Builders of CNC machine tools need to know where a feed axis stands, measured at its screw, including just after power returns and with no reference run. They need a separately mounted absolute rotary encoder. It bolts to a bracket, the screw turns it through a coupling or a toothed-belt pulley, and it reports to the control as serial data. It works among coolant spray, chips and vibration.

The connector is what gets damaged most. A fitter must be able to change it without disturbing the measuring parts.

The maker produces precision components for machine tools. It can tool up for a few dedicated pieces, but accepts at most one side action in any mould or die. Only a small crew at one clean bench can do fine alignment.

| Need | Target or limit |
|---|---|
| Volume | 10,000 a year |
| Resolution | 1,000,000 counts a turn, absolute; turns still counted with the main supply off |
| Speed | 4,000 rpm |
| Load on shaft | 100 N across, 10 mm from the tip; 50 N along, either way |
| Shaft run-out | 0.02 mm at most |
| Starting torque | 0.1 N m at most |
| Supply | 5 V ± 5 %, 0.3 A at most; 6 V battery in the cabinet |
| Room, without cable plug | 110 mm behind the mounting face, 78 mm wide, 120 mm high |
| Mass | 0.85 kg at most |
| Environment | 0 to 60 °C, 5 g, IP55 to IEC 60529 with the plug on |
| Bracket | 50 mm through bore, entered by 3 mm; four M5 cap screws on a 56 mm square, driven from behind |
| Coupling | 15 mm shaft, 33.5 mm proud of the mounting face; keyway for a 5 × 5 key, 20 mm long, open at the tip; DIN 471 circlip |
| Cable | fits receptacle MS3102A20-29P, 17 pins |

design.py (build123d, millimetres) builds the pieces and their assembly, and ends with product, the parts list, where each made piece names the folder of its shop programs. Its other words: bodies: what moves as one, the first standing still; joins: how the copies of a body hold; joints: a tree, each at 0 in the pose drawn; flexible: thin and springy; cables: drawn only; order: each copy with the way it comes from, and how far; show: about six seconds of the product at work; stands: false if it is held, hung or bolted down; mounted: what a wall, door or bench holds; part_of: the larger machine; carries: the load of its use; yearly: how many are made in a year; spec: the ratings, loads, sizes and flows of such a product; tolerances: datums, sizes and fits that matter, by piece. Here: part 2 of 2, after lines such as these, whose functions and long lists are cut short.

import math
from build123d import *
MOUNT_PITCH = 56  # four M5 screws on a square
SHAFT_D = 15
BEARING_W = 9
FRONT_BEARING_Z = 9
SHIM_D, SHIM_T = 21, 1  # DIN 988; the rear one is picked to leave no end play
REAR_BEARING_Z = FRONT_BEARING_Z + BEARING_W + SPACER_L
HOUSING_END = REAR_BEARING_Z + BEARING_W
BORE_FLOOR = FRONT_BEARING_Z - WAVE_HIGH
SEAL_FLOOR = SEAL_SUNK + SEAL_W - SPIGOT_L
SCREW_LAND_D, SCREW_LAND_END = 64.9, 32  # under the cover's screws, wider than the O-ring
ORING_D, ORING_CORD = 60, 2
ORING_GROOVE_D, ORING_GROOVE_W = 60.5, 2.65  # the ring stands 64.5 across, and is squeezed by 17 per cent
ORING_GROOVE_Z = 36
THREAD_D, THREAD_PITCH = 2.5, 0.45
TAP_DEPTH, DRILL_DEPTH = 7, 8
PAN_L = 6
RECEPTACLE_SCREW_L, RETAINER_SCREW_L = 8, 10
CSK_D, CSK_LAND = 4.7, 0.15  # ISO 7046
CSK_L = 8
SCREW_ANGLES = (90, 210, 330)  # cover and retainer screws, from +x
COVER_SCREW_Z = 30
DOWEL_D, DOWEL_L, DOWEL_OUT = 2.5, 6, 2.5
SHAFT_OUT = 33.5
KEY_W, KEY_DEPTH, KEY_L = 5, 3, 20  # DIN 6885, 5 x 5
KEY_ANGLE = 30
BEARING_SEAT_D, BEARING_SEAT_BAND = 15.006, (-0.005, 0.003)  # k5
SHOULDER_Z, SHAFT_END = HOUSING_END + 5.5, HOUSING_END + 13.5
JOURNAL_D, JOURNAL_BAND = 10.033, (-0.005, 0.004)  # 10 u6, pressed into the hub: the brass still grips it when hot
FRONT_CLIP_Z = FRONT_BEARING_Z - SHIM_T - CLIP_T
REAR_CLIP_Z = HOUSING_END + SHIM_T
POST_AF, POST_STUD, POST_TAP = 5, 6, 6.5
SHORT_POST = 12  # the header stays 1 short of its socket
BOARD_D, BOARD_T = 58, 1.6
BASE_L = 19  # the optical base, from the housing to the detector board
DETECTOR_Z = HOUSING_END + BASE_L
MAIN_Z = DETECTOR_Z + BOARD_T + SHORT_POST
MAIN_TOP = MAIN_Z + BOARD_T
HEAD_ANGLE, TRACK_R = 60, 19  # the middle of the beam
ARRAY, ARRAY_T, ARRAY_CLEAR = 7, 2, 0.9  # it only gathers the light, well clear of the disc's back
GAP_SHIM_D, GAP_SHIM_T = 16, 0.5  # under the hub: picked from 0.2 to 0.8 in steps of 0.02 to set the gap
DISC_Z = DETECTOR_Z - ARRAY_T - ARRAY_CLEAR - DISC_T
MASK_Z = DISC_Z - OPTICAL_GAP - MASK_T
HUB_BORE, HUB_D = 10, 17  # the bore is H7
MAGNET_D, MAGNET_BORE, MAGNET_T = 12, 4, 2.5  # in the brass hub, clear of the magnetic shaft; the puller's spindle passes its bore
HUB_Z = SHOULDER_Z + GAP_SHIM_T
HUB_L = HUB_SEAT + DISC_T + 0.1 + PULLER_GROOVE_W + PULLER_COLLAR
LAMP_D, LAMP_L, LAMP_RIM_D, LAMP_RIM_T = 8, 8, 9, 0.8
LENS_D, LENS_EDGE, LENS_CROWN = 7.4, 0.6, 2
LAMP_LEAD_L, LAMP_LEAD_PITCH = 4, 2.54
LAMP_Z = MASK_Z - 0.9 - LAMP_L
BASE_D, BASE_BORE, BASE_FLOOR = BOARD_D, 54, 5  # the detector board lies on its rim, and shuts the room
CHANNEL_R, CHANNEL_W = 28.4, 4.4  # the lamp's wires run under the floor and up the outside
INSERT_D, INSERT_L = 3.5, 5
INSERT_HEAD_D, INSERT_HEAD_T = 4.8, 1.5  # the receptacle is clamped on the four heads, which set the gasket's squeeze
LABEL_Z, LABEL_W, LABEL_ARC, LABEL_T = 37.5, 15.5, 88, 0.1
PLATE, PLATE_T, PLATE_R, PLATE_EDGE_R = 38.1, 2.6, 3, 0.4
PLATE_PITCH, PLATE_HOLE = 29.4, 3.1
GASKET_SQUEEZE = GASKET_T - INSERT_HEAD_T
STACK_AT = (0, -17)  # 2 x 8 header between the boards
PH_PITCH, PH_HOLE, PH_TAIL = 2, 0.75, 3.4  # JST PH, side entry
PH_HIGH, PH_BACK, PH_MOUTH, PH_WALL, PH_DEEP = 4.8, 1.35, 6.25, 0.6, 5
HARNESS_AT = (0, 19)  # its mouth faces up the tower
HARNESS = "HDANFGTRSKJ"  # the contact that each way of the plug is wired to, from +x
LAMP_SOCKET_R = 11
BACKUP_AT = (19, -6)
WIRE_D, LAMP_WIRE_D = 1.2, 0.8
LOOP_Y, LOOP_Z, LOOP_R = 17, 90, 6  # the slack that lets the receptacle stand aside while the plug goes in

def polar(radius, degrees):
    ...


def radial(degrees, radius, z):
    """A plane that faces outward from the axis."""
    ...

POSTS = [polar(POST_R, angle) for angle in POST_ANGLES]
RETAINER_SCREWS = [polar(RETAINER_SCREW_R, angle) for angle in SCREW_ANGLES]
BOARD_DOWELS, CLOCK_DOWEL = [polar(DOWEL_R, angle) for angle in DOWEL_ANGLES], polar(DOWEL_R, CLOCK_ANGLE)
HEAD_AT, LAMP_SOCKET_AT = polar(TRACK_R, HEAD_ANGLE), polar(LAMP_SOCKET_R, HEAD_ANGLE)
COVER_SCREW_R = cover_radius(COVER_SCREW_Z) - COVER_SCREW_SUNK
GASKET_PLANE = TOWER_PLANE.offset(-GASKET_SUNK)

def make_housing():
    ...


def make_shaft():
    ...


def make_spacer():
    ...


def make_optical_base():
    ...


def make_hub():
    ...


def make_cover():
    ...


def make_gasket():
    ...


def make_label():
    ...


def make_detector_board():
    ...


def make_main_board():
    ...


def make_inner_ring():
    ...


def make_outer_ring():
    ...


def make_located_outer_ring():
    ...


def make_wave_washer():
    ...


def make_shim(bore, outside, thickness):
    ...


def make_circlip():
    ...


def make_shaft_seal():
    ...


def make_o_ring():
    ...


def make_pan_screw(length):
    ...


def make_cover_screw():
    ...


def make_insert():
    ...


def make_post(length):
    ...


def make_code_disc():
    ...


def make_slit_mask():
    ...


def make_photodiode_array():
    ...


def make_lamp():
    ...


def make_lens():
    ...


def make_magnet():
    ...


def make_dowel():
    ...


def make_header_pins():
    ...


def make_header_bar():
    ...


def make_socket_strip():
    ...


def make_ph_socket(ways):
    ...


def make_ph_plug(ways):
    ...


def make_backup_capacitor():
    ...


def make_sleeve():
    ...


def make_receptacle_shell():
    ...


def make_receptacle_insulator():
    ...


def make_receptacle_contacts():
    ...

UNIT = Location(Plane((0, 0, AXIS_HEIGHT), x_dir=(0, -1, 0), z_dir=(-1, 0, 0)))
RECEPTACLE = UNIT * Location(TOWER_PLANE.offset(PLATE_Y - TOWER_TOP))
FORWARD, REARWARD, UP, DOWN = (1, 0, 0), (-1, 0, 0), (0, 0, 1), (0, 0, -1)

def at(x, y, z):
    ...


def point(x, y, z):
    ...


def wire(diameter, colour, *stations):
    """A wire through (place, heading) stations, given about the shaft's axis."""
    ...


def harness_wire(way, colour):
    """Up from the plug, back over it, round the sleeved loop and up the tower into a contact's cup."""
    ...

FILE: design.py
def lamp_wire(side, colour):
    """From a lead of the lamp, out under the base's floor, up its channel and in to the lamp's plug."""
    def place(radius, across, z):
        return (*[a + b for a, b in zip(polar(radius, HEAD_ANGLE), polar(side * across / 2, HEAD_ANGLE + 90))], z)

    away, inward, rearward = (*polar(1, HEAD_ANGLE), 0), (*polar(-1, HEAD_ANGLE), 0), (0, 0, 1)
    lead_z, plug_z = LAMP_Z - LAMP_LEAD_L + LAMP_WIRE_D / 2, DETECTOR_Z + BOARD_T + PH_HIGH / 2
    bend, riser = 3.5 * LAMP_WIRE_D, CHANNEL_R - LAMP_WIRE_D / 2
    return wire(
        LAMP_WIRE_D, colour,
        (place(TRACK_R + 0.25, LAMP_LEAD_PITCH, lead_z), away), (place(riser - bend, PH_PITCH, lead_z), away),
        (place(riser, PH_PITCH, lead_z + bend), rearward), (place(riser, PH_PITCH, plug_z - bend), rearward),
        (place(riser - bend, PH_PITCH, plug_z), inward), (place(LAMP_SOCKET_R + PH_MOUTH, PH_PITCH, plug_z), inward))


if __name__ == "__main__":
    inner_ring, shim, circlip, insert = make_inner_ring(), make_shim(SHAFT_D, SHIM_D, SHIM_T), make_circlip(), make_insert()
    short_post, dowel, retainer_screw = make_post(SHORT_POST), make_dowel(), make_pan_screw(RETAINER_SCREW_L)
    pan_screw, receptacle_screw, cover_screw = make_pan_screw(PAN_L), make_pan_screw(RECEPTACLE_SCREW_L), make_cover_screw()
    plate_corners = GridLocations(PLATE_PITCH, PLATE_PITCH, 2, 2).locations
    detector_top = DETECTOR_Z + BOARD_T
    head = at(*HEAD_AT, 0) * Rot(0, 0, HEAD_ANGLE)
    assembly = Compound(children=[
        UNIT * make_housing(),  # Housing-1
        UNIT * Rot(0, 0, KEY_ANGLE) * make_shaft(),  # Shaft-1
        at(0, 0, SEAL_FLOOR) * Rot(180, 0, 0) * make_shaft_seal(),  # Shaft seal-1
        at(0, 0, BORE_FLOOR) * make_wave_washer(),  # Wave washer-1
        at(0, 0, FRONT_BEARING_Z) * inner_ring,  # Front bearing inner ring-1
        at(0, 0, FRONT_BEARING_Z) * make_outer_ring(),  # Front bearing outer ring-1
        at(0, 0, FRONT_BEARING_Z + BEARING_W) * make_spacer(),  # Bearing spacer-1
        at(0, 0, REAR_BEARING_Z) * inner_ring,  # Rear bearing inner ring-1
        at(0, 0, REAR_BEARING_Z) * make_located_outer_ring(),  # Rear bearing outer ring-1
        *[at(0, 0, z) * shim for z in (FRONT_BEARING_Z - SHIM_T, HOUSING_END)],  # Shim ring
        *[at(0, 0, z) * circlip for z in (FRONT_CLIP_Z, REAR_CLIP_Z)],  # Circlip
        at(0, 0, HOUSING_END) * make_optical_base(),  # Optical base-1
        *[place * dowel for place in (at(*CLOCK_DOWEL, HOUSING_END - DOWEL_OUT), *[at(*xy, DETECTOR_Z + DOWEL_OUT - DOWEL_L) for xy in BOARD_DOWELS])],  # Dowel
        *[at(*xy, HOUSING_END + BASE_FLOOR) * retainer_screw for xy in RETAINER_SCREWS],  # Retainer screw
        head * Pos(0, 0, LAMP_Z) * make_lamp(),  # Infrared LED-1
        head * Pos(0, 0, LAMP_Z + LAMP_L - LENS_CROWN) * make_lens(),  # Collimator lens-1
        head * Pos(0, 0, MASK_Z) * make_slit_mask(),  # Slit mask-1
        at(0, 0, SHOULDER_Z) * make_shim(HUB_BORE, GAP_SHIM_D, GAP_SHIM_T),  # Gap shim-1
        at(0, 0, HUB_Z) * make_hub(),  # Disc hub-1
        at(0, 0, DISC_Z) * make_code_disc(),  # Code disc-1
        at(0, 0, HUB_Z + HUB_L - MAGNET_T) * make_magnet(),  # Turn magnet-1
        at(0, 0, DETECTOR_Z) * make_detector_board(),  # Detector board-1
        head * Pos(0, 0, DETECTOR_Z - ARRAY_T) * make_photodiode_array(),  # Photodiode array-1
        at(*STACK_AT, detector_top) * make_socket_strip(),  # Board socket-1
        at(*LAMP_SOCKET_AT, detector_top) * Rot(0, 0, HEAD_ANGLE + 90) * make_ph_socket(2),  # LED socket-1
        at(*LAMP_SOCKET_AT, detector_top) * Rot(0, 0, HEAD_ANGLE + 90) * make_ph_plug(2),  # LED plug-1
        *[at(*xy, detector_top) * short_post for xy in POSTS],  # Short post
        at(0, 0, MAIN_Z) * make_main_board(),  # Main board-1
        at(*STACK_AT, MAIN_Z) * Rot(180, 0, 0) * make_header_bar(),  # Board header bar-1
        at(*STACK_AT, MAIN_Z) * Rot(180, 0, 0) * make_header_pins(),  # Board header pins-1
        at(*BACKUP_AT, MAIN_TOP) * make_backup_capacitor(),  # Backup capacitor-1
        at(*HARNESS_AT, MAIN_TOP) * Rot(0, 0, 180) * make_ph_socket(len(HARNESS)),  # Harness socket-1
        at(*HARNESS_AT, MAIN_TOP) * Rot(0, 0, 180) * make_ph_plug(len(HARNESS)),  # Harness plug-1
        at(0, LOOP_Y, LOOP_Z) * make_sleeve(),  # Harness sleeve-1
        *[at(*xy, MAIN_TOP) * pan_screw for xy in POSTS],  # Board screw
        at(0, 0, ORING_GROOVE_Z + ORING_GROOVE_W / 2) * make_o_ring(),  # Cover O-ring-1
        UNIT * make_cover(),  # Cover-1
        *[UNIT * Location(GASKET_PLANE) * corner * insert for corner in plate_corners],  # Threaded insert
        UNIT * Location(GASKET_PLANE.offset(-GASKET_SQUEEZE / 2)) * make_gasket(),  # Receptacle gasket-1
        RECEPTACLE * make_receptacle_shell(),  # Receptacle shell-1
        RECEPTACLE * make_receptacle_insulator(),  # Receptacle insulator-1
        RECEPTACLE * make_receptacle_contacts(),  # Receptacle contacts-1
        *[RECEPTACLE * corner * Pos(0, 0, PLATE_T) * receptacle_screw for corner in plate_corners],  # Receptacle screw
        *[UNIT * Location(radial(angle, COVER_SCREW_R, COVER_SCREW_Z)) * Rot(0, 0, 30) * cover_screw for angle in SCREW_ANGLES],  # Cover screw
        UNIT * Rot(0, 0, 270 - LABEL_ARC / 2) * make_label(),  # Rating label-1
    ])


def copies(piece, count):
    return [f"{piece}-{k + 1}" for k in range(count)]


def put(*names, way=REARWARD, travel=30):
    return {"put": list(names), "from": list(way), "travel": travel}


def outward(degrees):
    return 0, -polar(1, degrees)[0], polar(1, degrees)[1]


def thread(male, start, end):
    return {"male": male, "d": THREAD_D, "pitch": THREAD_PITCH, "from": list(start), "to": list(end)}


def post(length, grams):
    return {"bought": f"male-female hexagon standoff M2.5 x {length} + {POST_STUD}, {POST_AF} across flats, brass", "material": "brass", "finish": "brass", "grams": grams,
            "threads": [thread(True, (0, 0, -1.5 * THREAD_PITCH), (0, 0, -POST_STUD)), thread(False, (0, 0, length), (0, 0, length - POST_TAP))]}


# class P5 of ISO 492, for the run-out of the overhung shaft
FRONT_BEARING = "ball bearing 6002-2RS, 15 x 32 x 9, class P5"
REAR_BEARING = "ball bearing 6002-ZZNR, 15 x 32 x 9, class P5, with snap ring"
MS_RECEPTACLE = "box receptacle MS3102A20-29P, 17 pins, solder cups, 13 A"
HEADER = "board-to-board header, 2 x 8 pins at 2.54, bar 2.5 high, 3 A"
EMITTER = "collimated infrared LED for encoders, 850 nm, 1.4 V 25 mA, point source and lens in an 8 mm can, beam 7 mm within 2 deg"
WIRE_COLOURS = ("green", "white", "blue", "black", "yellow", "grey", "black", "orange", "brown", "red", "red")

product = {
    "name": "Separate absolute pulsecoder",
    "yearly": 10000,
    "pieces": {
        "Housing": {"folder": "housing", "material": "aluminium A380", "finish": "black paint", "threads": [
            *[thread(False, (*xy, HOUSING_END), (*xy, HOUSING_END - TAP_DEPTH)) for xy in RETAINER_SCREWS],
            *[thread(False, (*polar(SCREW_LAND_D / 2, a), COVER_SCREW_Z), (*polar(SCREW_LAND_D / 2 - TAP_DEPTH, a), COVER_SCREW_Z)) for a in SCREW_ANGLES]]},
        "Shaft": {"folder": "shaft", "material": "stainless steel 420", "finish": "stainless steel"},
        "Bearing spacer": {"folder": "bearing_spacer", "material": "stainless steel 304", "finish": "stainless steel"},
        "Optical base": {"folder": "optical_base", "material": "aluminium A380", "finish": "aluminium",
                         "threads": [thread(False, (*xy, BASE_L), (*xy, BASE_L - TAP_DEPTH)) for xy in POSTS]},
        "Disc hub": {"folder": "disc_hub", "material": "brass C360", "finish": "brass"},
        "Cover": {"folder": "cover", "material": "PBT-GF30", "finish": "#f5293f plastic"},
        "Receptacle gasket": {"folder": "receptacle_gasket", "material": "rubber NBR", "finish": "black rubber"},
        "Detector board": {"folder": "detector_board", "material": "FR4", "finish": "green plastic"},
        "Main board": {"folder": "main_board", "material": "FR4", "finish": "green plastic"},
        "Front bearing inner ring": {"bought": FRONT_BEARING, "material": "bearing steel", "finish": "steel", "grams": 9},
        "Front bearing outer ring": {"bought": FRONT_BEARING, "material": "bearing steel", "finish": "steel", "grams": 21},
        "Rear bearing inner ring": {"bought": REAR_BEARING, "material": "bearing steel", "finish": "steel", "grams": 9},
        "Rear bearing outer ring": {"bought": REAR_BEARING, "material": "bearing steel", "finish": "steel", "grams": 23},
        "Wave washer": {"bought": "wave spring washer for a 32 mm bearing bore, 31.6 x 24.8 x 0.4, 89 N at 2.0", "material": "spring steel", "finish": "bright steel", "grams": 0.95, "flexible": True},
        "Shim ring": {"bought": "shim ring 15 x 21 x 1, steel, DIN 988", "material": "steel strip, cold rolled", "finish": "steel", "grams": 1.3},
        "Gap shim": {"bought": "shim ring 10 x 16 x 0.5, steel, DIN 988, from a set ground in steps of 0.02", "material": "steel strip, cold rolled", "finish": "steel", "grams": 0.48},
        "Circlip": {"bought": "shaft circlip DIN 471 15 x 1, groove 14.3 x 1.1", "material": "spring steel", "finish": "blackened spring steel", "grams": 0.72, "flexible": True},
        "Shaft seal": {"bought": "rotary shaft seal 15 x 30 x 7, type AS, fkm, stainless spring", "material": "rubber FKM", "finish": "black rubber", "grams": 8.2},
        "Cover O-ring": {"bought": f"ORING {ORING_D}x{ORING_CORD}", "material": "rubber NBR"},
        "Retainer screw": {"bought": f"ISO7045 M2.5x{RETAINER_SCREW_L}"},
        "Dowel": {"bought": f"ISO2338 {DOWEL_D}x{DOWEL_L}"},
        "Board screw": {"bought": f"ISO7045 M2.5x{PAN_L}"},
        "Receptacle screw": {"bought": f"ISO7045 M2.5x{RECEPTACLE_SCREW_L}", "finish": "blackened steel"},
        "Cover screw": {"bought": f"countersunk screw ISO 7046 M2.5 x {CSK_L}, cross recess, black zinc", "material": "steel", "finish": "blackened steel", "grams": 0.35,
                        "threads": [thread(True, (0, 0, -CSK_LAND - (CSK_D - THREAD_D) / 2), (0, 0, -CSK_L))]},
        "Threaded insert": {"bought": f"headed heat-set insert M2.5 x {INSERT_L}, knurled, head {INSERT_HEAD_D} x {INSERT_HEAD_T}", "material": "brass", "finish": "brass", "grams": 0.38,
                            "threads": [thread(False, (0, 0, INSERT_HEAD_T), (0, 0, -INSERT_L))]},
        "Short post": post(SHORT_POST, 2.2),
        "Code disc": {"bought": "encoder code disc 45 x 17.6 x 1.1, chromium on glass, tracks of 2048, 256 and 32 lines and a clear one", "material": "glass", "finish": "clear", "grams": 3.7},
        "Slit mask": {"bought": "encoder slit reticle 10 x 1, chromium on glass, to match the disc", "material": "glass", "finish": "clear", "grams": 0.2},
        "Photodiode array": {"bought": "encoder photodiode array, three tracks and a monitor, 7 x 7, 3.3 V", "material": "epoxy", "finish": "black plastic", "grams": 0.2},
        "Infrared LED": {"bought": EMITTER, "material": "steel", "finish": "nickel", "grams": 0.9},
        "Collimator lens": {"bought": EMITTER, "material": "glass", "finish": "clear", "grams": 0.2},
        "Turn magnet": {"bought": "ring magnet 12 x 4 x 2.5, magnetised across, neodymium", "material": "neodymium", "finish": "nickel", "grams": 1.9},
        "Board socket": {"bought": "board-to-board socket, 2 x 8 ways at 2.54, 8.5 high, 3 A", "material": "pbt, glass-filled", "finish": "black plastic", "grams": 0.7},
        "Board header bar": {"bought": HEADER, "material": "pbt, glass-filled", "finish": "black plastic", "grams": 0.31},
        "Board header pins": {"bought": HEADER, "material": "brass, gold flash", "finish": "gold", "grams": 0.64},
        "LED socket": {"bought": "JST PH socket S2B-PH-K, 2 ways, side entry, 2 A", "material": "PA66", "finish": "white plastic", "grams": 0.15},
        "LED plug": {"bought": "JST PH plug PHR-2 with crimp contacts, 2 A", "material": "PA66", "finish": "white plastic", "grams": 0.15},
        "Harness socket": {"bought": "JST PH socket S11B-PH-K, 11 ways, side entry, 2 A", "material": "PA66", "finish": "white plastic", "grams": 0.7},
        "Harness plug": {"bought": "JST PH plug PHR-11 with crimp contacts, 2 A", "material": "PA66", "finish": "white plastic", "grams": 0.7},
        "Backup capacitor": {"bought": "double-layer capacitor 0.22 F 5.5 V, coin type 11.5 x 5.5", "material": "stainless steel", "finish": "dark blue plastic", "grams": 1.6},
        "Harness sleeve": {"bought": "heat-shrink sleeve 6.4, 31 long, shrunk on the wires", "material": "polyolefin", "finish": "black plastic", "grams": 0.2},
        "Receptacle shell": {"bought": MS_RECEPTACLE, "material": "aluminium", "finish": "#1f282d paint", "grams": 20},
        "Receptacle insulator": {"bought": MS_RECEPTACLE, "material": "phenolic", "finish": "black plastic", "grams": 13},
        "Receptacle contacts": {"bought": MS_RECEPTACLE, "material": "brass, gold plated", "finish": "gold", "grams": 9},
        "Rating label": {"bought": "self-adhesive polyester label 53 x 15.5, oil-proof", "material": "PET", "finish": "#e0c81e plastic", "grams": 0.1},
    },
    "bodies": {
        "housing": ["Housing-1"],
        "rotor": ["Shaft-1", "Front bearing inner ring-1", "Rear bearing inner ring-1", "Bearing spacer-1", *copies("Shim ring", 2), *copies("Circlip", 2),
                  "Gap shim-1", "Disc hub-1", "Code disc-1", "Turn magnet-1"],
    },
    "joins": [
        ["Front bearing inner ring-1", "Shaft-1", "press"],
        ["Rear bearing inner ring-1", "Shaft-1", "press"],
        ["Front bearing outer ring-1", "Housing-1", "glue"],
        ["Rear bearing outer ring-1", "Housing-1", "glue"],
        *[[name, "Shaft-1", "snap"] for name in copies("Circlip", 2)],
        ["Shaft seal-1", "Housing-1", "press"],
        ["Disc hub-1", "Shaft-1", "press"],
        ["Code disc-1", "Disc hub-1", "glue"],  # elastic UV acrylic, modulus 50 to 100 MPa, which lets the brass grow inside the glass
        ["Turn magnet-1", "Disc hub-1", "glue"],
        *[[name, "Optical base-1", "press"] for name in copies("Dowel", 3)],
        ["Infrared LED-1", "Optical base-1", "glue"],
        ["Slit mask-1", "Optical base-1", "glue"],
        ["Photodiode array-1", "Detector board-1", "solder"],
        ["Board socket-1", "Detector board-1", "solder"],
        ["LED socket-1", "Detector board-1", "solder"],
        ["LED plug-1", "LED socket-1", "press"],  # a friction lock, which fingers undo
        ["Board header pins-1", "Main board-1", "solder"],
        ["Backup capacitor-1", "Main board-1", "solder"],
        ["Harness socket-1", "Main board-1", "solder"],
        ["Harness plug-1", "Harness socket-1", "press"],  # a friction lock, which fingers undo
        *[[name, "Cover-1", "press"] for name in copies("Threaded insert", 4)],  # melted in, and held by their knurl
        ["Rating label-1", "Cover-1", "glue"],
    ],
    # the machine's screw turns the shaft; the unit has no motor, gearing, brake or stop
    "joints": [{"name": "shaft", "type": "hinge", "on": "housing", "moves": "rotor", "at": point(0, 0, FRONT_BEARING_Z), "axis": list(FORWARD)}],
    # Rails: +5 V from the control, 0.3 A at most, on contacts J and K, back on N and T; +6 V from the control's battery, under 1 mA, on R, back on S.
    #   A regulator on the main board brings the battery down to 4 V, so that it rests while 5 V is on. Diodes choose the highest of 5 V,
    #   backup capacitor and 4 V, and a second regulator makes 3.3 V, 40 mA, for processor and memory.
    #   Two supervisors tell the processor when the 5 V rail falls under 4.2 V or the battery under 4.6 V, while optics, link and backup still work.
    #   The detector board takes 5 V through the board header and makes its own 3.3 V, 10 mA.
    # Infrared LED: 5 V, 25 mA, from the current sink on the detector board, by two wires and the LED plug: red from way 1 to the anode, black from way 2 to the cathode.
    # Serial link: RS-422 request on F and G, data on A and D, by the harness plug. The shield on H goes by the same plug
    #   to a plated hole of the main board, and through a brass post and the optical base to the housing.
    "cables": [*[harness_wire(way, colour) for way, colour in enumerate(WIRE_COLOURS)], lamp_wire(-1, "red"), lamp_wire(1, "black")],
    # every screw and post goes in with medium thread locker, against 5 g of vibration
    "order": [
        {"put": ["Housing-1"]},
        put("Wave washer-1", travel=45),
        {"group": "spindle", "steps": [
            {"put": ["Shaft-1"]},
            put("Circlip-1", way=FORWARD, travel=50),
            put("Shim ring-1", travel=60),
            put("Front bearing inner ring-1", "Front bearing outer ring-1", travel=60),
            put("Bearing spacer-1", travel=50),
            put("Rear bearing inner ring-1", "Rear bearing outer ring-1", travel=40),
            put("Shim ring-2"),
            put("Circlip-2")]},
        {"group": "base", "steps": [
            {"put": ["Optical base-1"]},
            put("Dowel-1", way=FORWARD, travel=10),
            put("Dowel-2", "Dowel-3", travel=10),
            put("Infrared LED-1", "Collimator lens-1", way=FORWARD)]},  # with its wires, which are tacked into groove and channel
        put("@spindle", travel=80),  # both outer rings wet with retaining compound
        put("@base"),
        put(*copies("Retainer screw", 3)),  # the bond then cures under the wave washer's preload
        put("Shaft seal-1", way=FORWARD, travel=45),  # spring outward, packed with grease between its lips, over a sleeve that covers keyway and groove
        put("Cover O-ring-1"),  # greased, like the cover's lead and seat
        put("Slit mask-1", travel=20),  # set under a microscope to the turning shaft's axis, within 0.005, and cured there
        put("Gap shim-1"),  # picked after gauging from the cured mask's face to the shaft's shoulder, and from this hub's foot to its seat
        put("Disc hub-1"),  # pressed with the shaft's tip on the anvil; seat and mask lie open, and a dial proves the gap before the disc goes on
        put("Turn magnet-1", travel=20),
        put("Code disc-1", travel=20),  # laid dry with its chromium on the seat, centred within 0.005, then glued in its bore
        {"group": "detector", "steps": [
            {"put": ["Detector board-1"]},
            put("Photodiode array-1", way=FORWARD, travel=15),
            put("Board socket-1", "LED socket-1", travel=15)]},
        put("@detector", travel=20),
        put(*copies("Short post", 3), travel=20),
        put("LED plug-1", way=outward(HEAD_ANGLE), travel=20),
        {"group": "main", "steps": [
            {"put": ["Main board-1"]},
            put("Board header bar-1", "Board header pins-1", way=FORWARD, travel=15),
            put("Harness socket-1", "Backup capacitor-1", travel=15)]},
        put("@main", travel=20),
        put(*copies("Board screw", 3), travel=15),
        {"group": "cover", "steps": [{"put": ["Cover-1"]}, put(*copies("Threaded insert", 4), way=UP, travel=15)]},
        put("@cover", travel=75),  # with no wire on it, and its tower open to the air
        *[put(name, way=outward(angle), travel=15) for name, angle in zip(copies("Cover screw", 3), SCREW_ANGLES)],
        # plug, sleeve and receptacle are wired beforehand, and go down the open tower one after the other
        put("Receptacle gasket-1", way=UP, travel=15),
        put("Harness plug-1", way=UP, travel=35),
        put("Harness sleeve-1", way=UP, travel=45),
        put("Receptacle shell-1", "Receptacle insulator-1", "Receptacle contacts-1", way=UP),
        put(*copies("Receptacle screw", 4), way=UP),
        put("Rating label-1", way=DOWN, travel=15),
    ],
    "show": [
        {"move": {"shaft": 360}, "seconds": 1.5},
        {"move": {"shaft": 1440}, "seconds": 3, "steady": True},
        {"move": {"shaft": 1080}, "seconds": 1.5},
    ],
    "tolerances": {"Shaft": {"features": [
        {"at": [JOURNAL_D / 2, 0, (SHOULDER_Z + SHAFT_END) / 2], "size": list(JOURNAL_BAND)},
        *[{"at": [BEARING_SEAT_D / 2, 0, z + BEARING_W / 2], "size": list(BEARING_SEAT_BAND)} for z in (FRONT_BEARING_Z, REAR_BEARING_Z)]]}},
    "carries": [{"on": ["Shaft-1"], "newtons": 100}],
    "stands": False,
    "mounted": ["Housing-1"],
    "part_of": "feed axis of a CNC machine tool",
    "spec": {
        "grams": 750,
        "size": [135, 68, 107],
        "volts": 5,
        "watts": 1.5,
        "ip": 55,
        "mates": [["Housing-1", f"holes {MOUNT_PITCH}"]],
        "loads": [
            {"on": "Shaft-1", "newtons": 100, "way": list(DOWN), "at": point(0, 0, KEY_L / 2 - SHAFT_OUT)},
            *[{"on": "Shaft-1", "newtons": 50, "way": list(way), "at": point(0, 0, -SHAFT_OUT)} for way in (REARWARD, FORWARD)],
        ],
    },
}
